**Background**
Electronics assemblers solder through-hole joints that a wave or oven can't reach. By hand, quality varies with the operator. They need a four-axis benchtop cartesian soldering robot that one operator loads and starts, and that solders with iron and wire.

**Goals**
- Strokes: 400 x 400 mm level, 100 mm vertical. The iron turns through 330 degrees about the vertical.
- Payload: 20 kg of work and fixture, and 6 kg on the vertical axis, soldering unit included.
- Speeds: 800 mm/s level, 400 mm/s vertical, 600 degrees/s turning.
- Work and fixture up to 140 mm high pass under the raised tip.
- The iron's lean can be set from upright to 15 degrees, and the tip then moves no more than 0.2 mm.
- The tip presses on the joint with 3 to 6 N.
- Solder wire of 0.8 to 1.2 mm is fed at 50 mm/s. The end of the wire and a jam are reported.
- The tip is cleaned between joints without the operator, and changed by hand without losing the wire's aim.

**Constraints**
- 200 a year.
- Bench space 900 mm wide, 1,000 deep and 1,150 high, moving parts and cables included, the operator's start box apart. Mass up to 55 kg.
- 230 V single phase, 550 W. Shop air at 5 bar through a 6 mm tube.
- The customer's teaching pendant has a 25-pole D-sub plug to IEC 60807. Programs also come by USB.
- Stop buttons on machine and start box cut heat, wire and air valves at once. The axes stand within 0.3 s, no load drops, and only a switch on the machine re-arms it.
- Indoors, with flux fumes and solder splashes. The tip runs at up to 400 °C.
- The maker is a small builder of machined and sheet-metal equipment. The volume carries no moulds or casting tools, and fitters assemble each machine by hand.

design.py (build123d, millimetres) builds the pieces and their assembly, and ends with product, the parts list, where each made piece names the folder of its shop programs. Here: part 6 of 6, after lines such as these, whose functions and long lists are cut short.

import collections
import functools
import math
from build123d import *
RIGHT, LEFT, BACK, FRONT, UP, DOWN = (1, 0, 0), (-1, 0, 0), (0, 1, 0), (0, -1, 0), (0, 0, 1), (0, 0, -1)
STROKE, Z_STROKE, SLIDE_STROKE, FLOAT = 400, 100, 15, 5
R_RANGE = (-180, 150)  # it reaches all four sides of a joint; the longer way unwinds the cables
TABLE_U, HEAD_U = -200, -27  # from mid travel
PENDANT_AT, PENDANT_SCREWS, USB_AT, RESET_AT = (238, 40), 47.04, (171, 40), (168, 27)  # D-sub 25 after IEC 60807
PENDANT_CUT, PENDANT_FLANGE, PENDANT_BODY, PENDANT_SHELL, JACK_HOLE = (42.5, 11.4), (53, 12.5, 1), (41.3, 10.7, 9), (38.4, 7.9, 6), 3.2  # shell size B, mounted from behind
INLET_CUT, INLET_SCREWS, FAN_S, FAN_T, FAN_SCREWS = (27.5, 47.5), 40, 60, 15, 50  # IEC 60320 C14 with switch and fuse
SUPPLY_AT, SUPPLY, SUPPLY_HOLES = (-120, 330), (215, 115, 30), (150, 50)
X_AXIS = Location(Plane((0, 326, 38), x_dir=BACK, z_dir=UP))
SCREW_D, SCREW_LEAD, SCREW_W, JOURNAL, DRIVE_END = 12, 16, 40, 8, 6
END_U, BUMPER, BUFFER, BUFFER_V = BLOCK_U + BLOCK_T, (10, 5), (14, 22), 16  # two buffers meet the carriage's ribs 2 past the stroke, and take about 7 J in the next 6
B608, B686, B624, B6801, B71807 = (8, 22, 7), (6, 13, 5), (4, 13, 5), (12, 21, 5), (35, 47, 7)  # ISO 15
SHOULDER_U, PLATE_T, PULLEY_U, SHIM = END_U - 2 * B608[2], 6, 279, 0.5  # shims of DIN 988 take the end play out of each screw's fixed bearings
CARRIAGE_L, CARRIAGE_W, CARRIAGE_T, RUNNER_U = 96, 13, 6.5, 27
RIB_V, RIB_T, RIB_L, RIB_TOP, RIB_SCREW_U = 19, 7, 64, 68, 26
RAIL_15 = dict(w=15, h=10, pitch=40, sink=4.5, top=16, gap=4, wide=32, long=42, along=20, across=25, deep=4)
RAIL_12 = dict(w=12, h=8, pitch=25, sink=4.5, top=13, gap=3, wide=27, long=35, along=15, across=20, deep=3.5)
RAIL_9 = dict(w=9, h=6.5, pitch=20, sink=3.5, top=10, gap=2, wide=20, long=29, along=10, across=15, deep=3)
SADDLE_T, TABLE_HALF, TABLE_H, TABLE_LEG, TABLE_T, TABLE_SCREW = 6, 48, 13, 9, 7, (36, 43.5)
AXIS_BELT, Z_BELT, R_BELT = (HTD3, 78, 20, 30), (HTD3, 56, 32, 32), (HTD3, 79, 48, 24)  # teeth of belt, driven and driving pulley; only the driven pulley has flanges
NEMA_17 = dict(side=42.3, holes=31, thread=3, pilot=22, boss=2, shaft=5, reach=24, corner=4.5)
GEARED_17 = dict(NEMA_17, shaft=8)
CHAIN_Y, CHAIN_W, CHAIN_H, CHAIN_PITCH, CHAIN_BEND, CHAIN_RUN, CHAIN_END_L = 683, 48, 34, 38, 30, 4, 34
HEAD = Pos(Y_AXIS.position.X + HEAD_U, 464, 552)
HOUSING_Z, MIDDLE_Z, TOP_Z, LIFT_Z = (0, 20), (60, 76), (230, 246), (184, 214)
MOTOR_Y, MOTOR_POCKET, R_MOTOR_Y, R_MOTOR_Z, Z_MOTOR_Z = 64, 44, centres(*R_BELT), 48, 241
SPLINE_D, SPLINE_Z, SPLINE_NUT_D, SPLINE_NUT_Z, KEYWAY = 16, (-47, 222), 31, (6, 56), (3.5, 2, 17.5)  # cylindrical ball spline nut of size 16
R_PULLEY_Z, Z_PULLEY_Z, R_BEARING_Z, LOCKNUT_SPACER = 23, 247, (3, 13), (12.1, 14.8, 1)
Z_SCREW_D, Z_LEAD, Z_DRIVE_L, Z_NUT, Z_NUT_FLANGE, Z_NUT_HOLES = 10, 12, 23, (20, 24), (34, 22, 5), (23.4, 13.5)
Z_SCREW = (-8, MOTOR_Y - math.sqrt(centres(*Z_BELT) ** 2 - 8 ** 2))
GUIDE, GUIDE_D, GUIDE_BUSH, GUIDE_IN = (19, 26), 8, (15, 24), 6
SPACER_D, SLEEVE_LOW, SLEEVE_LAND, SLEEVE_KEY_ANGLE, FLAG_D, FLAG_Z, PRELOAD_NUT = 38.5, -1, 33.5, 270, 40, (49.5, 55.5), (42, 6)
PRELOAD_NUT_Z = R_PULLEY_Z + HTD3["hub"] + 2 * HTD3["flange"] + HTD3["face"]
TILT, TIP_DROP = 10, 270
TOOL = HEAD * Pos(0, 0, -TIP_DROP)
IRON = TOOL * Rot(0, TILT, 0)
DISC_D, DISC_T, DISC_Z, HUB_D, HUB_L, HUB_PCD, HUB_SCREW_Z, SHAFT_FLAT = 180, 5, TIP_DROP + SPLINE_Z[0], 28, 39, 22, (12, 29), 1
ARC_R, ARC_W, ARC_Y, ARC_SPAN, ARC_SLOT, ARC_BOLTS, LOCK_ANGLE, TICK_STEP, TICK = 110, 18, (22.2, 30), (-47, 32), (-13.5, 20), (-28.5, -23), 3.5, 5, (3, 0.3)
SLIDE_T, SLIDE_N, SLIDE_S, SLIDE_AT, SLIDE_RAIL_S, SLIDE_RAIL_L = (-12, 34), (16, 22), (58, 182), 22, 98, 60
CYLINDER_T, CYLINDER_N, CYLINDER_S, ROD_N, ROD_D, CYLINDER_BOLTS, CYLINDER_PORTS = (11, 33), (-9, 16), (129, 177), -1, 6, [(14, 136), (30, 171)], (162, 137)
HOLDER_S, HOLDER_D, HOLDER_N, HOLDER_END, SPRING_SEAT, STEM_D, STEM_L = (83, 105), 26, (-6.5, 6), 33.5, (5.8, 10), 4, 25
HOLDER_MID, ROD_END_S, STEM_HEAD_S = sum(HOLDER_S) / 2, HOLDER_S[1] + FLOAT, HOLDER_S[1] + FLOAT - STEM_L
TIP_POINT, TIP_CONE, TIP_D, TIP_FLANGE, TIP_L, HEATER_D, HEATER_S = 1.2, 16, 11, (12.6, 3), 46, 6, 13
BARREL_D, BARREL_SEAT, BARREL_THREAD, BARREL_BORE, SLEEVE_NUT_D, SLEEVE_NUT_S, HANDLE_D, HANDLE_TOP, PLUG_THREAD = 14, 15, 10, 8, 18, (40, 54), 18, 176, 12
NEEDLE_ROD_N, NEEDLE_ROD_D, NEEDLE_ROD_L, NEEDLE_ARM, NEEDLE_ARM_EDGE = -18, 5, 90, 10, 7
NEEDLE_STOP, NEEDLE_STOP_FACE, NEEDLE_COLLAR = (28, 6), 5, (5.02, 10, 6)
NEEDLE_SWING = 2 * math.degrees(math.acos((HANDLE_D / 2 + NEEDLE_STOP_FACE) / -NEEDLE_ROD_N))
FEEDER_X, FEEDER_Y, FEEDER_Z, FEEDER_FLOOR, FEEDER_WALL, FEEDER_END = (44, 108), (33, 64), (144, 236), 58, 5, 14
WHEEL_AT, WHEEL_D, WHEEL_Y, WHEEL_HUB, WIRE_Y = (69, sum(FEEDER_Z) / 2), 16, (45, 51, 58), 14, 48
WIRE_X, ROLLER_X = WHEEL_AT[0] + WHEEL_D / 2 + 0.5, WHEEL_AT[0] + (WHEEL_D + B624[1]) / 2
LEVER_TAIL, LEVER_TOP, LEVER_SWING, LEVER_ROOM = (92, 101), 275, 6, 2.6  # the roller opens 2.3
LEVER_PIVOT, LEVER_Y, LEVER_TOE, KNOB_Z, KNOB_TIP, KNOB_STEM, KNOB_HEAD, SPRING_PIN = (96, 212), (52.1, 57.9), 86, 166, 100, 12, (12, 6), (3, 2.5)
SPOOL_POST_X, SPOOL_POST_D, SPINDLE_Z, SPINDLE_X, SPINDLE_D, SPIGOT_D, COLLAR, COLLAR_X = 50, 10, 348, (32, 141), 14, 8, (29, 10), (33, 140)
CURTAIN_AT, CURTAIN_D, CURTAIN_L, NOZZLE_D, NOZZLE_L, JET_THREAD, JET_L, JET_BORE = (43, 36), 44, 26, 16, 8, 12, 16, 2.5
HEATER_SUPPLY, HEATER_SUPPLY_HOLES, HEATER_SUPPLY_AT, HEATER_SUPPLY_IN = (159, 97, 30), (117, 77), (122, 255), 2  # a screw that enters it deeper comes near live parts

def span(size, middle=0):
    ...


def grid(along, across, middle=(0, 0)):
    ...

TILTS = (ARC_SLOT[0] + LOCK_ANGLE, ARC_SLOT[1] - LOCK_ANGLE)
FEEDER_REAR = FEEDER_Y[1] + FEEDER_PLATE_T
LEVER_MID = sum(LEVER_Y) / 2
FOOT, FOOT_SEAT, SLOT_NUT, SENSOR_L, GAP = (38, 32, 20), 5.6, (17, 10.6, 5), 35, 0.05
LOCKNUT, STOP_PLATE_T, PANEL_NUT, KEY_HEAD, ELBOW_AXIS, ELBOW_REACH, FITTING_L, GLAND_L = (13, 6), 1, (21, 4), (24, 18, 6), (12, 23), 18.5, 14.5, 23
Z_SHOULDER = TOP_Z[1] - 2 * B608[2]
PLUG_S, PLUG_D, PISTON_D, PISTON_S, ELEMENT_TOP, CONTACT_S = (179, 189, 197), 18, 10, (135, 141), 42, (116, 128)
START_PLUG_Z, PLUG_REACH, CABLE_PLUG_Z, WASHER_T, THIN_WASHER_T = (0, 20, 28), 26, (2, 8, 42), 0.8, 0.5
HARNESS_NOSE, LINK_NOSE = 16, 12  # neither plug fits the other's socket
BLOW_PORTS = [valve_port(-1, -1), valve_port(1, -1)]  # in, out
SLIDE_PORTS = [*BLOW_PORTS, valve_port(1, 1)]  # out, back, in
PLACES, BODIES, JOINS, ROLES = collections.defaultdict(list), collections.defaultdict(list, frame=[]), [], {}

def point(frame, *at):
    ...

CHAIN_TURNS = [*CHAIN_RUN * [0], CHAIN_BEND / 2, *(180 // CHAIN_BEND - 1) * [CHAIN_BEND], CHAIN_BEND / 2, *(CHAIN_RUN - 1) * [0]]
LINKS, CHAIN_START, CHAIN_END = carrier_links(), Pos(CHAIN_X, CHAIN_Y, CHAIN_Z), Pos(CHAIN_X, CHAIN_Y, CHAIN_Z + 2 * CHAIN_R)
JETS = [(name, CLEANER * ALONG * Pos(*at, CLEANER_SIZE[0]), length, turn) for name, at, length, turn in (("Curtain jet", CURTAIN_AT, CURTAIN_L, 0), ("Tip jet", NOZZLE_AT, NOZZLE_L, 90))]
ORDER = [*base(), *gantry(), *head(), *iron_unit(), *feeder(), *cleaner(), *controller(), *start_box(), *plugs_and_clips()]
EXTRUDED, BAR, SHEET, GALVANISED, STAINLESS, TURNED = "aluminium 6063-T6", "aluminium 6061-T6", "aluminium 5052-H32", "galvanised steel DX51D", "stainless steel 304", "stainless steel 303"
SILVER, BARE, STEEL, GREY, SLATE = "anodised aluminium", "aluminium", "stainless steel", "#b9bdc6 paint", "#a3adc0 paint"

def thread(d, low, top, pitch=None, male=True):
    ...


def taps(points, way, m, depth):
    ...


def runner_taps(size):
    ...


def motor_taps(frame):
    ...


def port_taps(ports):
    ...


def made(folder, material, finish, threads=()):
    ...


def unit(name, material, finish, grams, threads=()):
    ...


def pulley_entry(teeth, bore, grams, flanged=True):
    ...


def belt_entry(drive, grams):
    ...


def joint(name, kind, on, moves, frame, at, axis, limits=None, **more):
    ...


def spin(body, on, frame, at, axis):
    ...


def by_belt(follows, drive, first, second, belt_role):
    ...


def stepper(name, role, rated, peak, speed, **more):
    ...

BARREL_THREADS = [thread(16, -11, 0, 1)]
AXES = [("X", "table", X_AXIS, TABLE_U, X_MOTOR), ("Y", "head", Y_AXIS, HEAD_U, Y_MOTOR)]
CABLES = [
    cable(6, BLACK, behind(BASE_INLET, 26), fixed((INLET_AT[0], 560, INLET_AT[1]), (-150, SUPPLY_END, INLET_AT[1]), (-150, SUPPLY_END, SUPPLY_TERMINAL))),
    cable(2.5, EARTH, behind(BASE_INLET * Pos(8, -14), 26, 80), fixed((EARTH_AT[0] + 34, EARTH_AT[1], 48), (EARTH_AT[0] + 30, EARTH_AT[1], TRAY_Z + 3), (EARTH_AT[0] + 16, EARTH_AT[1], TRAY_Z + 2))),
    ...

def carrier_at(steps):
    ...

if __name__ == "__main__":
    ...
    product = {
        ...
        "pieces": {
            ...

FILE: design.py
            "Head carriage": made("head_carriage", BAR, BARE),
            "Nut bracket": made("nut_bracket", BAR, BARE),
            "Fixed block": made("fixed_block", BAR, BARE),
            "Floating block": made("floating_block", BAR, BARE),
            "Table motor plate": made("table_motor_plate", BAR, BARE),
            "Head motor plate": made("head_motor_plate", BAR, BARE),
            "Saddle": made("saddle", BAR, SILVER),
            "Table": made("table", BAR, SILVER),
            "Left column": made("left_column", EXTRUDED, SILVER),
            "Right column": made("right_column", EXTRUDED, SILVER),
            "Beam plate": made("beam_plate", BAR, SILVER),
            "Beam": made("beam", EXTRUDED, SILVER),
            "Beam cover": made("beam_cover", SHEET, SILVER),
            "Beam cap": made("beam_cap", SHEET, SILVER),
            "Belt cover": made("belt_cover", "PA12", GREY),
            "Carrier gutter": made("carrier_gutter", SHEET, SILVER),
            "Carrier arm": made("carrier_arm", STAINLESS, STEEL),
            "Back plate": made("back_plate", BAR, SILVER),
            "Spline housing": made("spline_housing", BAR, SILVER),
            "Turn motor bracket": made("turn_motor_bracket", BAR, BARE),
            "Middle plate": made("middle_plate", BAR, BARE),
            "Top plate": made("top_plate", BAR, BARE),
            "Lift block": made("lift_block", BAR, BARE),
            "Spline sleeve": made("spline_sleeve", TURNED, STEEL, [thread(B71807[0], PRELOAD_NUT_Z, FLAG_Z[0], 1)]),
            "Bearing spacer": made("bearing_spacer", TURNED, STEEL),
            "Spline spacer": made("spline_spacer", TURNED, STEEL),
            "Preload nut": made("preload_nut", BAR, BARE, [thread(B71807[0], 0, PRELOAD_NUT[1], 1, False)]),
            "Home collar": made("home_collar", BAR, BARE),
            "Head cover": made("head_cover", EXTRUDED, SILVER),
            "Head cap": made("head_cap", "PA12", "#232f8f paint"),
            "Hub": made("hub", BAR, SILVER),
            "Cable disc": made("cable_disc", SHEET, SILVER),
            "Tool post": made("tool_post", BAR, SILVER),
            "Arc bracket": made("arc_bracket", BAR, SILVER),
            "Slide base": made("slide_base", BAR, SILVER),
            "Iron holder": made("iron_holder", BAR, SILVER),
            "Barrel": made("barrel", TURNED, STEEL, [thread(BARREL_D, TIP_L, SLEEVE_NUT_S[1] + 1, 1), thread(BARREL_D, HOLDER_S[1] + 1, HOLDER_S[1] + BARREL_THREAD - 2, 1)]),
            "Handle": made("handle", BAR, SILVER, [thread(BARREL_D, HOLDER_S[1], HOLDER_S[1] + BARREL_THREAD, 1, False), thread(PLUG_THREAD, HANDLE_TOP - BARREL_THREAD, HANDLE_TOP, 1, False)]),
            "Sleeve nut": made("sleeve_nut", TURNED, STEEL, [thread(BARREL_D, TIP_L, SLEEVE_NUT_S[1], 1, False)]),
            "Needle stop": made("needle_stop", BAR, SILVER),
            "Needle arm": made("needle_arm", BAR, SILVER),
            "Needle swivel": made("needle_swivel", TURNED, STEEL),
            "Needle": made("needle", TURNED, STEEL),
            "Feeder bracket": made("feeder_bracket", SHEET, SILVER),
            "Feeder body": made("feeder_body", BAR, SILVER, [*taps([(x, WIRE_Y, FEEDER_Z[1]) for x in (WIRE_X, SPOOL_POST_X)], DOWN, 6, 10.5), *taps([(WIRE_X, WIRE_Y, FEEDER_Z[0])], UP, 6, FEEDER_END), *taps([(FEEDER_X[1], LEVER_MID, KNOB_Z)], LEFT, 5, FEEDER_WALL)]),
            "Feed wheel": made("feed_wheel", "steel C45", "blackened steel"),
            "Feeder lever": made("feeder_lever", BAR, SILVER),
            "Force knob": made("force_knob", TURNED, STEEL, [thread(5, 0, KNOB_STEM - 1.5)]),
            "Wire guide": made("wire_guide", "brass C360", "nickel", [thread(6, -13, -2)]),
            "Feeder door": made("feeder_door", SHEET, "#6a6c72 paint"),
            "Spool post": made("spool_post", TURNED, STEEL, [thread(6, -9, -1.5)]),
            "Spool spindle": made("spool_spindle", BAR, SILVER),
            "Spool collar": made("spool_collar", BAR, SILVER),
            "Cleaner shelf": made("cleaner_shelf", STAINLESS, STEEL),
            "Cleaner hood": made("cleaner_hood", STAINLESS, STEEL),
            "Cleaner bin": made("cleaner_bin", STAINLESS, STEEL),
            "Curtain jet": made("curtain_jet", "brass C360", "nickel"),
            "Tip jet": made("tip_jet", "brass C360", "nickel"),
            "Stand": made("stand", "steel DC01", SLATE),
            "Stand lid": made("stand_lid", "steel DC01", SLATE),
            "Controller case": made("controller_case", "steel DC01", SLATE),
            "Controller lid": made("controller_lid", "steel DC01", SLATE),
            "Switch plate": made("switch_plate", SHEET, "#45474d paint"),
            "Hanger": made("hanger", SHEET, BARE),
            "Start box": made("start_box", "PA12", "#e4e7ee paint"),
            "Start base": made("start_base", SHEET, SILVER),
            "Key frame": made("key_frame", SHEET, "black paint"),
            "Contact spring": made("contact_spring", "spring steel", "bright steel"),
            "Lever spring": made("lever_spring", "spring steel", "bright steel"),
            "Bearing 708 inner ring": unit("angular contact ball bearing 708, 8 x 22 x 7", "bearing steel", "ground steel", 3.5),
            "Bearing 708 outer ring": unit("angular contact ball bearing 708, 8 x 22 x 7", "bearing steel", "ground steel", 8.5),
            "Bearing 608 inner ring": {"bought": "BEARING 608"},
            "Bearing 608 outer ring": {"bought": "BEARING 608"},
            "Bearing 686 inner ring": {"bought": "BEARING 686"},
            "Bearing 686 outer ring": {"bought": "BEARING 686"},
            "Bearing 624 inner ring": {"bought": "BEARING 624"},
            "Bearing 624 outer ring": {"bought": "BEARING 624"},
            "Bearing 6801 inner ring": {"bought": "BEARING 6801"},
            "Bearing 6801 outer ring": {"bought": "BEARING 6801"},
            "Bearing 71807 inner ring": unit("sealed angular contact ball bearing 71807, 35 x 47 x 7, ground for light preload", "bearing steel", "ground steel", 10),
            "Bearing 71807 outer ring": unit("sealed angular contact ball bearing 71807, 35 x 47 x 7, ground for light preload", "bearing steel", "ground steel", 19),
            "Rail 15": unit("profile rail and carriage miniature 15, standard, 500 long", "bearing steel", "ground steel", 530),
            "Runner 15": unit("profile rail and carriage miniature 15, standard, 500 long", "bearing steel", "ground steel", 59, runner_taps(RAIL_15)),
            "Rail 12": unit("profile rail and carriage miniature 12, standard, 500 long", "bearing steel", "ground steel", 325),
            "Runner 12": unit("profile rail and carriage miniature 12, standard, 500 long", "bearing steel", "ground steel", 34, runner_taps(RAIL_12)),
            "Rail 9": unit("profile rail and carriage miniature 9, standard, 60 long", "bearing steel", "ground steel", 23),
            "Runner 9": unit("profile rail and carriage miniature 9, standard, 60 long", "bearing steel", "ground steel", 16, runner_taps(RAIL_9)),

            "Axis ball screw": unit("ball screw and nut 12 x 16, thread 516 long", "bearing steel", "bright steel", 440, [thread(JOURNAL, END_U, END_U + 6, 1)]),
            "Axis ball nut": unit("ball screw and nut 12 x 16, thread 516 long", "bearing steel", "grey steel", 140),
            "Lift ball screw": unit("ball screw and nut 10 x 12, thread 156 long", "bearing steel", "bright steel", 100, [thread(JOURNAL, TOP_Z[1], TOP_Z[1] + 6, 1)]),
            "Lift ball nut": unit("ball screw and nut 10 x 12, thread 156 long", "bearing steel", "grey steel", 55),
            "Spline shaft": unit("ball spline 16 with cylindrical nut 31 x 50, light preload, 269 long", "bearing steel", "ground steel", 400, [thread(B6801[0], LIFT_Z[1], SPLINE_Z[1], 1), *taps([(0, 0, SPLINE_Z[0])], UP, 5, 14)]),
            "Spline nut": unit("ball spline 16 with cylindrical nut 31 x 50, light preload, 269 long", "bearing steel", "grey steel", 165),
            "Guide rod": unit("hardened guide shaft 8 g6, 166 long", "bearing steel", "ground steel", 65),
            "Guide bush": unit("linear ball bush LM8UU, 8 x 15 x 24", "bearing steel", "ground steel", 13),
            "Axis motor stator": unit("NEMA stepper motor 23, 56 x 56, D shaft 8, 1.2 N m, 24 V 2.8 A, with encoder", "laminated steel", "black paint", 520),
            "Axis motor rotor": unit("NEMA stepper motor 23, 56 x 56, D shaft 8, 1.2 N m, 24 V 2.8 A, with encoder", "stainless steel 303", "ground steel", 180),
            "Axis motor encoder": unit("NEMA stepper motor 23, 56 x 56, D shaft 8, 1.2 N m, 24 V 2.8 A, with encoder", "pa6", "black plastic", 30),
            "Lift motor stator": unit("NEMA stepper motor 17, 42 x 48, D shaft 5, 0.55 N m, 24 V 2.8 A 1.4 mH, with 0.5 N m spring brake and encoder", "laminated steel", "black paint", 280, motor_taps(NEMA_17)),
            "Lift motor rotor": unit("NEMA stepper motor 17, 42 x 48, D shaft 5, 0.55 N m, 24 V 2.8 A 1.4 mH, with 0.5 N m spring brake and encoder", "stainless steel 303", "ground steel", 80),
            "Lift motor brake": unit("NEMA stepper motor 17, 42 x 48, D shaft 5, 0.55 N m, 24 V 2.8 A 1.4 mH, with 0.5 N m spring brake and encoder", "mild steel", "zinc steel", 190),
            "Lift motor encoder": unit("NEMA stepper motor 17, 42 x 48, D shaft 5, 0.55 N m, 24 V 2.8 A 1.4 mH, with 0.5 N m spring brake and encoder", "pa6", "black plastic", 20),
            "Turn motor stator": unit("NEMA stepper motor 17, 42 x 34, 24 V 1.3 A, with encoder and 5:1 precision planetary gearhead, D shaft 8, 1.3 N m", "laminated steel", "black paint", 370, motor_taps(GEARED_17)),
            "Turn motor rotor": unit("NEMA stepper motor 17, 42 x 34, 24 V 1.3 A, with encoder and 5:1 precision planetary gearhead, D shaft 8, 1.3 N m", "stainless steel 303", "ground steel", 110),
            "Turn motor encoder": unit("NEMA stepper motor 17, 42 x 34, 24 V 1.3 A, with encoder and 5:1 precision planetary gearhead, D shaft 8, 1.3 N m", "pa6", "black plastic", 20),
            "Feed motor stator": unit("NEMA stepper motor 17, 42 x 34, D shaft 5, 0.26 N m, 24 V 0.8 A, with encoder", "laminated steel", "black paint", 175, motor_taps(NEMA_17)),
            "Feed motor rotor": unit("NEMA stepper motor 17, 42 x 34, D shaft 5, 0.26 N m, 24 V 0.8 A, with encoder", "stainless steel 303", "ground steel", 45),
            "Feed motor encoder": unit("NEMA stepper motor 17, 42 x 34, D shaft 5, 0.26 N m, 24 V 0.8 A, with encoder", "pa6", "black plastic", 20),
            "Motor plug": unit("keyed, latching angled cable plug, 18 poles, 24 V 3 A", "pa66", "white plastic", 2),
            "Pulley 20": pulley_entry(20, 6, 11),
            "Pulley 30": pulley_entry(30, 8, 19, False),
            "Lift screw pulley": pulley_entry(32, 6, 25),
            "Lift motor pulley": pulley_entry(32, 5, 20, False),
            "Pulley 48": pulley_entry(48, 35, 31),
            "Pulley 24": pulley_entry(24, 8, 12, False),
            "Axis belt": belt_entry(AXIS_BELT, 4.6),
            "Lift belt": belt_entry(Z_BELT, 3.4),
            "Spline belt": belt_entry(R_BELT, 4.7),
            "Bumper": unit("urethane bumper 10 x 5 with M4 stud", "rubber", "black rubber", 1.5, [thread(4, -8, 0)]),
            "Buffer": unit("urethane buffer 14 x 22, 90 Shore A, with M4 stud", "rubber", "black rubber", 5, [thread(4, -8, 0)]),
            "Home sensor": unit("photoelectric proximity sensor M5, range 10, 24 V 0.3 W", "stainless steel 303", STEEL, 6, [thread(5, 0, SENSOR_L)]),
            "Turn sensor": unit("inductive proximity sensor M5, range 1.5, 24 V 0.2 W", "stainless steel 303", STEEL, 6, [thread(5, 0, SENSOR_L)]),
            "Wire switch": unit("ultra-subminiature microswitch 13 x 6, hinge lever, 24 V 0.1 A", "pbt", "black plastic", 0.6),
            "Shim ring": unit("shim ring 16 x 22 x 0.5, steel, DIN 988", "mild steel", "bright steel", 0.7),
            "Locknut M8x1": unit("self-locking bearing nut M8 x 1, 13 x 6", "alloy steel", "black steel", 4.5, [thread(8, 0, LOCKNUT[1], 1, False)]),
            "Shaft locknut": unit("self-locking bearing nut M12 x 1, 18 x 6", "alloy steel", "black steel", 8, [thread(12, 0, 6, 1, False)]),
            "Locknut spacer": unit("bearing inner ring spacer 12 x 15 x 1", "mild steel", "bright steel", 0.5),
            "Dowel 3x16": unit("hardened dowel pin 3 m6 x 16, steel, ISO 8734", "bearing steel", "ground steel", 0.9),
            "Stop pin": unit("hardened dowel pin 4 m6 x 28, steel, ISO 8734", "bearing steel", "ground steel", 2.8),
            "Dowel sleeve": unit("hollow dowel pin 10 x 8, for M8", "bearing steel", "ground steel", 1.5),
            "Needle rod": unit("hardened stainless shaft 5 h6, 90 long", "stainless steel 420", "ground steel", 14),
            "Set collar": unit("set collar 5 x 10 x 6, DIN 705", "stainless steel 303", STEEL, 2.7, taps([(0, -NEEDLE_COLLAR[1] / 2, NEEDLE_COLLAR[2] / 2)], BACK, 3, 2.5)),
            "P-clip": unit("nylon P-clip 10 mm, 10 wide, M4, black", "pa6", "black plastic", 0.85),
            "Cable tie": {**unit("nylon cable tie 3.6 x 100, black", "pa66", "black plastic", 0.3), "flexible": True},
            "Cable plug": unit("straight cable plug M16 with cord grip, 16 pins, two of them 10 A and two of type K alloy, 24 V", "pa66", "black plastic", 16, [thread(HARNESS_NOSE, *CABLE_PLUG_Z[:2], 1, False)]),
            "Link plug": unit("straight cable plug M12, L-coded, with cord grip, 5 pins, 24 V 12 A", "pa66", "black plastic", 12, [thread(LINK_NOSE, *CABLE_PLUG_Z[:2], 1, False)]),
            "Carrier link": unit("cable carrier chain 48 x 34, pitch 38, radius 73, with tie combs at its ends", "pa6", "black plastic", 10),
            "Carrier fixed end": unit("cable carrier chain 48 x 34, pitch 38, radius 73, with tie combs at its ends", "pa6", "black plastic", 8),
            "Carrier moving end": unit("cable carrier chain 48 x 34, pitch 38, radius 73, with tie combs at its ends", "pa6", "black plastic", 8),
            "Foot": unit("rubber foot 38 x 20 with steel washer, for M6", "rubber", "black rubber", 24),
            "Drive supply": unit("enclosed power supply 24 V 350 W, 14.6 A, 215 x 115 x 30", "aluminium", BARE, 760, taps([(*p, 0) for p in grid(*SUPPLY_HOLES)], UP, 4, 4.5)),
            "Heater supply": unit("compact enclosed power supply 24 V 200 W, 8.3 A, 159 x 97 x 30", "aluminium", BARE, 480, taps([(*p, 0) for p in grid(*HEATER_SUPPLY_HOLES)], UP, 3, HEATER_SUPPLY_IN)),
            "Safety relay": unit("safety relay 24 V 2 W, two channels, monitored manual reset, two instant contacts and one delayed 0.3 s, 16 A", "pa6", "yellow plastic", 220),
            "Fan": unit("fan 60 x 15, 24 V 2 W, with M4 inserts", "pbt", "black plastic", 45, taps([(*p, FAN_T) for p in grid(FAN_SCREWS, FAN_SCREWS)], DOWN, 4, FAN_T)),
            "Mains inlet": unit("IEC inlet C14 with two-pole switch and 4 A slow fuse, 250 V", "pa66", "black plastic", 32),
            "Pendant socket": unit("D-sub 25 panel socket with M3 inserts, 24 V 3 A", "pbt", "black plastic", 12, taps([(x, 0, 0) for x in span(PENDANT_SCREWS)], DOWN, 3, PENDANT_FLANGE[2] + 3)),
            "Jack post": unit("D-sub jack post M3 x 6, hexagon 5 x 5", "brass", "nickel", 0.8, [thread(3, -6, 0)]),
            "Status display": unit("four-digit LED display module 5 V 0.5 W, snap-in", "abs", "black plastic", 14),
            "USB socket": unit("USB B panel socket 5 V, snap-in", "pa66", "grey plastic", 5),
            "Reset switch": unit("reset push switch 24 V 1 A, snap-in", "pa66", "grey plastic", 2),
            "Controller display": unit("LED display panel, two lines, 5 V 1 W, snap-in", "abs", "black plastic", 60),
            "Controller keypad": unit("self-adhesive membrane keypad, 8 keys in a 2 x 4 matrix, with a flat tail of 6 leads", "pc", "#2f7fd0 plastic", 4),
            "Start socket": unit("circular panel socket M16, bayonet, 14 pins, 24 V", "brass", "nickel", 16, BARREL_THREADS),
            "Cable socket": unit("circular panel socket M16, 16 pins, two of them 10 A and two of type K alloy, 24 V", "brass", "nickel", 16, [*BARREL_THREADS, thread(HARNESS_NOSE, *CABLE_PLUG_Z[:2], 1)]),
            "Link socket": unit("circular panel socket M12, L-coded, 5 pins, 24 V 12 A", "brass", "nickel", 14, [*BARREL_THREADS, thread(LINK_NOSE, *CABLE_PLUG_Z[:2], 1)]),
            "Black key body": unit("black push button 16 mm, rectangular, 24 V 3 A", "pa66", "black plastic", 9, BARREL_THREADS),
            "Black key lens": unit("black push button 16 mm, rectangular, 24 V 3 A", "pc", "black plastic", 1.5),
            "Green key body": unit("green push button 16 mm, rectangular, 24 V 3 A", "pa66", "black plastic", 9, BARREL_THREADS),
            "Green key lens": unit("green push button 16 mm, rectangular, 24 V 3 A", "pc", "#55d878 plastic", 1.5),
            "Red key body": unit("red push button 16 mm, rectangular, 24 V 3 A", "pa66", "black plastic", 9, BARREL_THREADS),
            "Red key lens": unit("red push button 16 mm, rectangular, 24 V 3 A", "pc", "#e02848 plastic", 1.5),
            "Orange key body": unit("orange push button 16 mm, rectangular, 24 V 3 A", "pa66", "black plastic", 9, BARREL_THREADS),
            "Orange key lens": unit("orange push button 16 mm, rectangular, 24 V 3 A", "pc", "#f08428 plastic", 1.5),
            "Large stop body": unit("low emergency stop button 16 mm, 40 mm head, 2 NC, 24 V 3 A", "pa6", "black plastic", 12, BARREL_THREADS),
            "Large stop head": unit("low emergency stop button 16 mm, 40 mm head, 2 NC, 24 V 3 A", "pa6", "#d8202c plastic", 10),
            "Large stop plate": unit("yellow legend plate for a 40 mm stop button", "pc", "#f2cf1c plastic", 2),
            "Small stop body": unit("low emergency stop button 16 mm, 30 mm head, 2 NC, 24 V 3 A", "pa6", "black plastic", 12, BARREL_THREADS),
            "Small stop head": unit("low emergency stop button 16 mm, 30 mm head, 2 NC, 24 V 3 A", "pa6", "#d8202c plastic", 7),
            "Small stop plate": unit("yellow legend plate for a 30 mm stop button", "pc", "#f2cf1c plastic", 2),
            "Panel nut": unit("ring nut M16 x 1 for panel units", "pa6", "grey plastic", 1.5, [thread(16, 0, PANEL_NUT[1], 1, False)]),
            "Gland": unit("cable gland M16 x 1.5, for 5 to 10 mm", "pa6", "#dedbd0 plastic", 7, [thread(16, -8, 0, 1.5)]),
            "Gland nut": unit("gland locknut M16 x 1.5", "pa6", "#dedbd0 plastic", 1.5, [thread(16, 0, 5, 1.5, False)]),
            "Grommet 24x4": unit("snap-in grommet for a 24 mm hole in a 4 mm wall", "pa66", "black plastic", 0.8),
            "Grommet 24x6": unit("snap-in grommet for a 24 mm hole in a 6 mm wall", "pa66", "black plastic", 1),
            "Grommet 24x8": unit("snap-in grommet for a 24 mm hole in a 8 mm wall", "pa66", "black plastic", 1.2),
            "Grommet 22x1": unit("snap-in grommet for a 22 mm hole in a 1.2 mm wall", "pa66", "black plastic", 0.5),
            "Grommet 8x1": unit("snap-in grommet for a 8 mm hole in a 1.2 mm wall", "pa66", "black plastic", 0.2),
            "Grommet 8x3": unit("snap-in grommet for a 8 mm hole in a 3 mm wall", "pa66", "black plastic", 0.25),
            "Hole plug": unit("snap-in hole plug for a 14 mm hole in a 4 mm wall", "pa66", "black plastic", 0.7),
            "Earth terminal": unit("ring terminal M4, 1.5 mm2", "copper", "tin", 1),
            "Junction box": unit("cable junction box 24 x 24 x 36 with terminals, two of type K alloy, 24 V 10 A", "aluminium", BARE, 40),
            "Slide valve": unit("pneumatic solenoid valve 5/2, M5, spring return, with built-in exhaust silencer, 24 V 1.5 W", "aluminium", "#c8cacd paint", 70, port_taps(SLIDE_PORTS)),
            "Blow valve": unit("pneumatic solenoid valve 2/2, M5, closed at rest, 24 V 1.5 W", "aluminium", "#c8cacd paint", 70, port_taps(BLOW_PORTS)),
            "Double elbow": unit("push-in double elbow M5, two 4 mm tubes, swivelling", "pbt", "white plastic", 7, [thread(5, -3.5, 0)]),
            "Speed elbow": unit("push-in speed controller M5, 4 mm tube, meter-out, locking", "pbt", "grey plastic", 6, [thread(5, -3.5, 0)]),
            "Fitting": unit("push-in fitting M5, 4 mm tube", "brass", "nickel", 4, [thread(5, -3.5, 0)]),
            "Elbow 4": unit("push-in elbow M5, 4 mm tube", "pbt", "white plastic", 4, [thread(5, -3.5, 0)]),
            "Elbow 6": unit("push-in elbow M5, 6 mm tube", "pbt", "white plastic", 4, [thread(5, -3.5, 0)]),
            "Regulator body": unit("filter regulator with gauge and bracket, M5, 0.5 to 7 bar", "aluminium", "#c8cacd paint", 120, [*taps([(-18, 0, 0)], RIGHT, 5, 5), *taps([(18, 0, 0)], LEFT, 5, 5), thread(20, 15, 22, 1, False), thread(24, -16, -9, 1, False), {**taps([(0, -18, -3)], BACK, 6, 6)[0], "d": 10}]),
            "Regulator knob": unit("filter regulator with gauge and bracket, M5, 0.5 to 7 bar", "acetal", "black plastic", 18, [thread(20, 16, 22, 1)]),
            "Regulator bowl": unit("filter regulator with gauge and bracket, M5, 0.5 to 7 bar", "pc", "#d5d9e0 plastic", 22, [thread(24, -16, -10, 1), thread(6, -54, -49, male=False)]),
            "Regulator drain": unit("filter regulator with gauge and bracket, M5, 0.5 to 7 bar", "acetal", "black plastic", 2, [thread(6, -54, -50)]),
            "Regulator gauge": unit("filter regulator with gauge and bracket, M5, 0.5 to 7 bar", "abs", "white plastic", 20, [thread(10, -5, 0, 1)]),
            "Throttle": unit("panel throttle valve M10 x 1, 4 mm tubes", "pbt", "black plastic", 16, [thread(10, -11, 0, 1)]),
            "Throttle nut": unit("panel nut M10 x 1", "brass", "nickel", 2, [thread(10, 0, 3, 1, False)]),
            "Cylinder body": unit("block air cylinder 10 x 15, double acting", "aluminium", SILVER, 55, taps([(CYLINDER_T[1], ROD_N, s) for s in CYLINDER_PORTS], LEFT, 5, 4.5)),
            "Cylinder piston": unit("block air cylinder 10 x 15, double acting", "stainless steel 303", "ground steel", 8, [thread(3, ROD_END_S, ROD_END_S + 8, male=False)]),
            "Tip": unit("soldering cartridge 24 V 150 W: iron-plated, tinned copper tip with swaged-in heater, thermal cut-out and type K thermocouple at the point", "copper", "#2c2c30 chrome", 23),
            "Heater": unit("soldering cartridge 24 V 150 W: iron-plated, tinned copper tip with swaged-in heater, thermal cut-out and type K thermocouple at the point", "stainless steel 304", STEEL, 5),
            "Cold stem": unit("soldering cartridge 24 V 150 W: iron-plated, tinned copper tip with swaged-in heater, thermal cut-out and type K thermocouple at the point", "stainless steel 304", STEEL, 5),
            "Cartridge socket": unit("socket for a soldering cartridge, M12, 5 contacts with earth, 24 V 12 A", "stainless steel 304", STEEL, 18, [thread(PLUG_THREAD, HANDLE_TOP - BARREL_THREAD + 2, HANDLE_TOP, 1), thread(PLUG_THREAD, PLUG_S[0], PLUG_S[0] + 6, 1)]),
            "Iron plug": unit("angled cable plug M12, 5 pins, one for earth and two of type K alloy, 24 V 12 A", "pa66", "#181a2c plastic", 14, [thread(PLUG_THREAD, PLUG_S[0], PLUG_S[0] + 7, 1, False)]),
            "Start plug": unit("angled bayonet cable plug with cord grip, 14 pins, 24 V", "pa66", "black plastic", 18),
            "Shoulder screw 4x25": unit("shoulder screw 4 x 25, M3, 12.9", "alloy steel", "black steel", 3.5, [thread(3, -7, 0)]),
            "Pivot screw 4x6": unit("shoulder screw 4 x 6 with M3 x 5", "alloy steel", "black steel", 1.6, [thread(3, -5, 0)]),
            "Keeper screw M3x6": unit("socket cap screw M3 x 6 with captive large washer", "alloy steel", "zinc steel", 1.1, [thread(3, -6, 0)]),
            "Thumb screw M3x6": unit("knurled thumb screw M3 x 6, with collar, head 12 x 7.5", "mild steel", "black steel", 3.5, [thread(3, -6, 0)]),
            "Slot nut": unit("sliding T-nut, slot 6, M5", "mild steel", "zinc steel", 6.4, [thread(5, -SLOT_NUT[2], 0.9, male=False)]),
            "Circlip": {**unit("shaft circlip DIN 471 8 x 0.8, groove 7.6 x 0.9", "spring steel", "blackened spring steel", 0.24), "flexible": True},
            "Roller washer": unit("spacer sleeve 4.1 x 6.8 x 1.6", "mild steel", "zinc steel", 0.3),
            "Locknut M4": {"bought": "ISO10511 M4"},
            "Washer M4": {"bought": "ISO7089 M4"},
            "Wave washer M4": {"bought": "DIN137 M4"},
            "Toothed washer M4": unit("toothed lock washer 4.3 x 8 x 0.5, DIN 6797 A", "spring steel", "zinc steel", 0.14),
            "Locknut M12x1": {"bought": "ISO4035 M12x1"},
            "Thin nut M5": {"bought": "ISO4035 M5"},
            "Clinch nut M3": {"bought": "CLINCH M3"},
            "Clinch nut M4": {"bought": "CLINCH M4"},
            "Standoff M3x8": {"bought": "STANDOFF M3x8"},
            "Stud M4x12": {"bought": "STUD M4x12"},
            "Insert M3x4": {"bought": "INSERT M3x4"},
            "Stick-on foot": {"bought": "FOOT 10x3"},
            "Button screw M3x3": {"bought": "ISO7380 M3x3"},
            "Button screw M3x5": {"bought": "ISO7380 M3x5"},
            "Button screw M3x6": {"bought": "ISO7380 M3x6"},
            "Button screw M3x8": {"bought": "ISO7380 M3x8"},
            "Button screw M3x30": {"bought": "ISO7380 M3x30"},
            "Button screw M4x5": {"bought": "ISO7380 M4x5"},
            "Button screw M4x6": {"bought": "ISO7380 M4x6"},
            "Button screw M4x8": {"bought": "ISO7380 M4x8"},
            "Button screw M4x10": {"bought": "ISO7380 M4x10"},
            "Button screw M4x12": {"bought": "ISO7380 M4x12"},
            "Button screw M4x14": {"bought": "ISO7380 M4x14"},
            "Button screw M4x16": {"bought": "ISO7380 M4x16"},
            "Button screw M5x10": {"bought": "ISO7380 M5x10"},
            "Button screw M5x12": {"bought": "ISO7380 M5x12"},
            "Cap screw M2x10": {"bought": "ISO4762 M2x10"},
            "Cap screw M3x5": {"bought": "ISO4762 M3x5"},
            "Cap screw M3x6": {"bought": "ISO4762 M3x6"},
            "Cap screw M3x8": {"bought": "ISO4762 M3x8"},
            "Cap screw M3x10": {"bought": "ISO4762 M3x10"},
            "Cap screw M3x12": {"bought": "ISO4762 M3x12"},
            "Cap screw M3x25": {"bought": "ISO4762 M3x25"},
            "Cap screw M3x30": {"bought": "ISO4762 M3x30"},
            "Cap screw M4x10": {"bought": "ISO4762 M4x10"},
            "Cap screw M4x14": {"bought": "ISO4762 M4x14"},
            "Cap screw M4x16": {"bought": "ISO4762 M4x16"},
            "Cap screw M4x18": {"bought": "ISO4762 M4x18"},
            "Cap screw M4x20": {"bought": "ISO4762 M4x20"},
            "Cap screw M4x30": {"bought": "ISO4762 M4x30"},
            "Cap screw M5x16": {"bought": "ISO4762 M5x16"},
            "Cap screw M5x25": {"bought": "ISO4762 M5x25"},
            "Cap screw M6x16": {"bought": "ISO4762 M6x16"},
            "Cap screw M8x30": {"bought": "ISO4762 M8x30"},
            "Countersunk screw M3x8": {"bought": "ISO10642 M3x8"},
            "Countersunk screw M3x10": {"bought": "ISO10642 M3x10"},
            "Countersunk screw M3x12": {"bought": "ISO10642 M3x12"},
            "Countersunk screw M3x25": {"bought": "ISO10642 M3x25"},
            "Countersunk screw M4x14": {"bought": "ISO10642 M4x14"},
            "Countersunk screw M4x16": {"bought": "ISO10642 M4x16"},
            "Countersunk screw M5x16": {"bought": "ISO10642 M5x16"},
            "Countersunk screw M6x25": {"bought": "ISO10642 M6x25"},
            "Countersunk screw M8x25": {"bought": "ISO10642 M8x25"},
            "Set screw M3x4": {"bought": "ISO4026 M3x4"},
            "Set screw M3x8": {"bought": "ISO4026 M3x8"},
            "Set screw M3x12": {"bought": "ISO4026 M3x12"},
            "Set screw M4x6": {"bought": "ISO4026 M4x6"},
            "Set screw M5x6": {"bought": "ISO4026 M5x6"},
        },
        "bodies": {**BODIES, "frame": []},
        "joins": JOINS,
        "joints": [
            *[each for name, body, frame, u, motor_at in AXES for each in (
                joint(name, "slide", "frame", body, frame, (u, 0, CARRIAGE_W), RIGHT, [-STROKE / 2 - u, STROKE / 2 - u]),
                spin(f"{body} screw", "frame", frame, (SHOULDER_U, 0, SCREW_W), RIGHT), spin(f"{body} rotor", "frame", frame, (END_U, *motor_at), RIGHT))],
            joint("Z", "slide", "head", "lift", HEAD, (*GUIDE, LIFT_Z[0]), DOWN, [0, Z_STROKE]),
            spin("lift screw", "head", HEAD, (*Z_SCREW, Z_SHOULDER), UP), spin("lift rotor", "head", HEAD, (0, MOTOR_Y, Z_MOTOR_Z), UP),
            joint("R", "hinge", "lift", "quill", HEAD, (0, 0, LIFT_Z[1] - B6801[2]), UP, list(R_RANGE)),
            spin("spline nut", "head", HEAD, (0, 0, R_BEARING_Z[1]), UP), spin("turn rotor", "head", HEAD, (0, R_MOTOR_Y, R_MOTOR_Z), UP),
            joint("iron tilt", "hinge", "quill", "slide", TOOL, (0, ARC_Y[0], 0), BACK, [tilt - TILT for tilt in TILTS], holds_by=[ROLES["tilt washer"], "Arc bracket-1"]),
            joint("iron slide", "slide", "slide", "piston", IRON, (SLIDE_AT, ROD_N, PISTON_S[0]), UP, [0, SLIDE_STROKE]),
            joint("iron float", "slide", "piston", "iron", IRON, (SLIDE_AT, ROD_N, HOLDER_MID), UP, [0, FLOAT]),
            joint("needle swing", "hinge", "iron", "needle", IRON, (0, NEEDLE_ROD_N, HOLDER_MID), UP, [0, round(NEEDLE_SWING, 1)], holds_by=["Thumb screw M3x6-1", "Needle rod-1"]),
            joint("wire feed", "hinge", "head", "feed rotor", HEAD, (WHEEL_AT[0], FEEDER_REAR, WHEEL_AT[1]), BACK),
            joint("lever", "hinge", "head", "lever", HEAD, (LEVER_PIVOT[0], LEVER_MID, LEVER_PIVOT[1]), FRONT, [0, LEVER_SWING]),
            spin("roller", "lever", HEAD, (ROLLER_X, WIRE_Y, WHEEL_AT[1]), BACK),
            *[joint(f"link {k + 1}", "hinge", f"link {k}" if k else "frame", f"link {k + 1}", link, (0, 0, 0), FRONT, [-turn, CHAIN_BEND + 6 - turn], limp=True) for k, (link, turn) in enumerate(zip(LINKS, CHAIN_TURNS))]],
        "stops": [{"joint": "needle swing", "at": at, "between": ["Needle stop-1", "Handle-1"]} for at in (0, round(NEEDLE_SWING, 1))],
        "loops": [{"between": ["spline nut", "quill"], "type": "slot", "at": point(HEAD, 0, SPLINE_D / 2, sum(SPLINE_NUT_Z) / 2), "axis": list(BACK), "along": list(UP)},
                  {"between": [f"link {len(LINKS)}", "head"], "at": point(CHAIN_END, 0, 0, 0), "axis": list(BACK)}],
        "couples": [
            *[each for name, body, *_ in AXES for each in (
                {"follows": f"{body} screw", "drive": name, "ratio": -360 / SCREW_LEAD, "between": [ROLES[f"{body} screw"], ROLES[f"{body} nut"]], "unit": True},
                by_belt(f"{body} rotor", f"{body} screw", f"{body} motor pulley", f"{body} screw pulley", f"{body} belt"))],
            {"follows": "lift screw", "drive": "Z", "ratio": 360 / Z_LEAD, "between": ["Lift ball screw-1", "Lift ball nut-1"], "unit": True},
            by_belt("lift rotor", "lift screw", "lift motor pulley", "lift screw pulley", "lift belt"),
            by_belt("turn rotor", "spline nut", "turn motor pulley", "spline pulley", "spline belt"),
            {"follows": "roller", "drive": "wire feed", "between": ["Bearing 624 outer ring-1", "Feed wheel-1"], "friction": True}],
        "springs": [
            {"copy": "Contact spring-1", "from": ["iron", point(IRON, SLIDE_AT, ROD_N, HOLDER_S[1] - SPRING_SEAT[1])], "to": ["piston", point(IRON, SLIDE_AT, ROD_N, ROD_END_S)]},
            {"copy": "Lever spring-1", "from": ["lever", point(HEAD, LEVER_TOE, LEVER_MID, KNOB_Z)], "to": ["head", point(HEAD, KNOB_TIP, LEVER_MID, KNOB_Z)]}],
        "drives": [
            stepper("X", "table", 90, 250, 800), stepper("Y", "head", 90, 250, 800),  # a third of 1.2 N m, at 24 a motor turn
            stepper("Z", "lift", 110, 230, 400, brake=True),  # 0.55 N m at 12 a turn; the brake holds 260 N. At top speed this winding still gives 0.25 N m or 118 N, and 6 kg ask 93
            stepper("R", "turn", 1.2, 2.4, 600),  # 1.3 N m from the gearhead, at 2 to 1; the belt pulls 52 N at the rated torque, and bears 100
            stepper("wire feed", "feed", 0.13, 0.26, 360),  # 16 N on the wire, at 50 a second; the knurl grips more, so a blocked needle stalls the motor, which its encoder reports
            {"joint": "iron slide", "by": ["Cylinder body-1", "Cylinder piston-1"], "rated": 25, "peak": 39, "speed": 100}],  # pull and push at 5 bar
        # The tip works from 57 to 157 above the table, where the user's fixture holds the board
        "tools": [{"on": "Table-1", "at": point(X_AXIS, TABLE_U, 0, RIB_TOP + SADDLE_T + TABLE_H), "payload_kg": 20},
                  {"on": "Hub-1", "at": point(TOOL, 0, 0, DISC_Z), "payload_kg": 6}],
        "carries": [{"on": ["Table-1"], "newtons": 200}],
        "cables": CABLES,
        "order": ORDER,
        "show": [
            {"move": {"X": 300, **carrier_at(-1), "R": -60, "iron slide": SLIDE_STROKE}, "seconds": 1.1}, {"move": {"Z": 95}, "seconds": 0.5}, {"move": {"iron slide": 0, "wire feed": 90}, "seconds": 0.4},
            {"move": {"X": 340, **carrier_at(0), "wire feed": 360}, "seconds": 0.8, "steady": True}, {"move": {"iron slide": SLIDE_STROKE, "Z": 40}, "seconds": 0.4},
            {"move": {**carrier_at(1), "R": 20}, "seconds": 0.35, "steady": True}, {"move": {**carrier_at(2), "R": 100}, "seconds": 0.35, "steady": True}, {"move": {"Z": 95}, "seconds": 0.4},
            {"move": {"iron slide": 0, "wire feed": 450}, "seconds": 0.5}, {"move": {"Z": 0}, "seconds": 0.4},
            {"move": {"X": 170, **carrier_at(1), "R": 50}, "seconds": 0.5, "steady": True}, {"move": {"X": 0, **carrier_at(0), "R": 0}, "seconds": 0.5, "steady": True}],
        "spec": {"grams": 48000, "volts": 230, "watts": 550,
                 "hot": {"Heater-1": 450, "Tip-1": 400, "Cold stem-1": 50},
                 "flows": [{"of": "air", "bar": 5, "in": point(place, 0, 0, length - 4.5), "out": point(place, 0, 0, 1 - JET_L), "bore": 2} for _, place, length, _ in JETS]},
    }
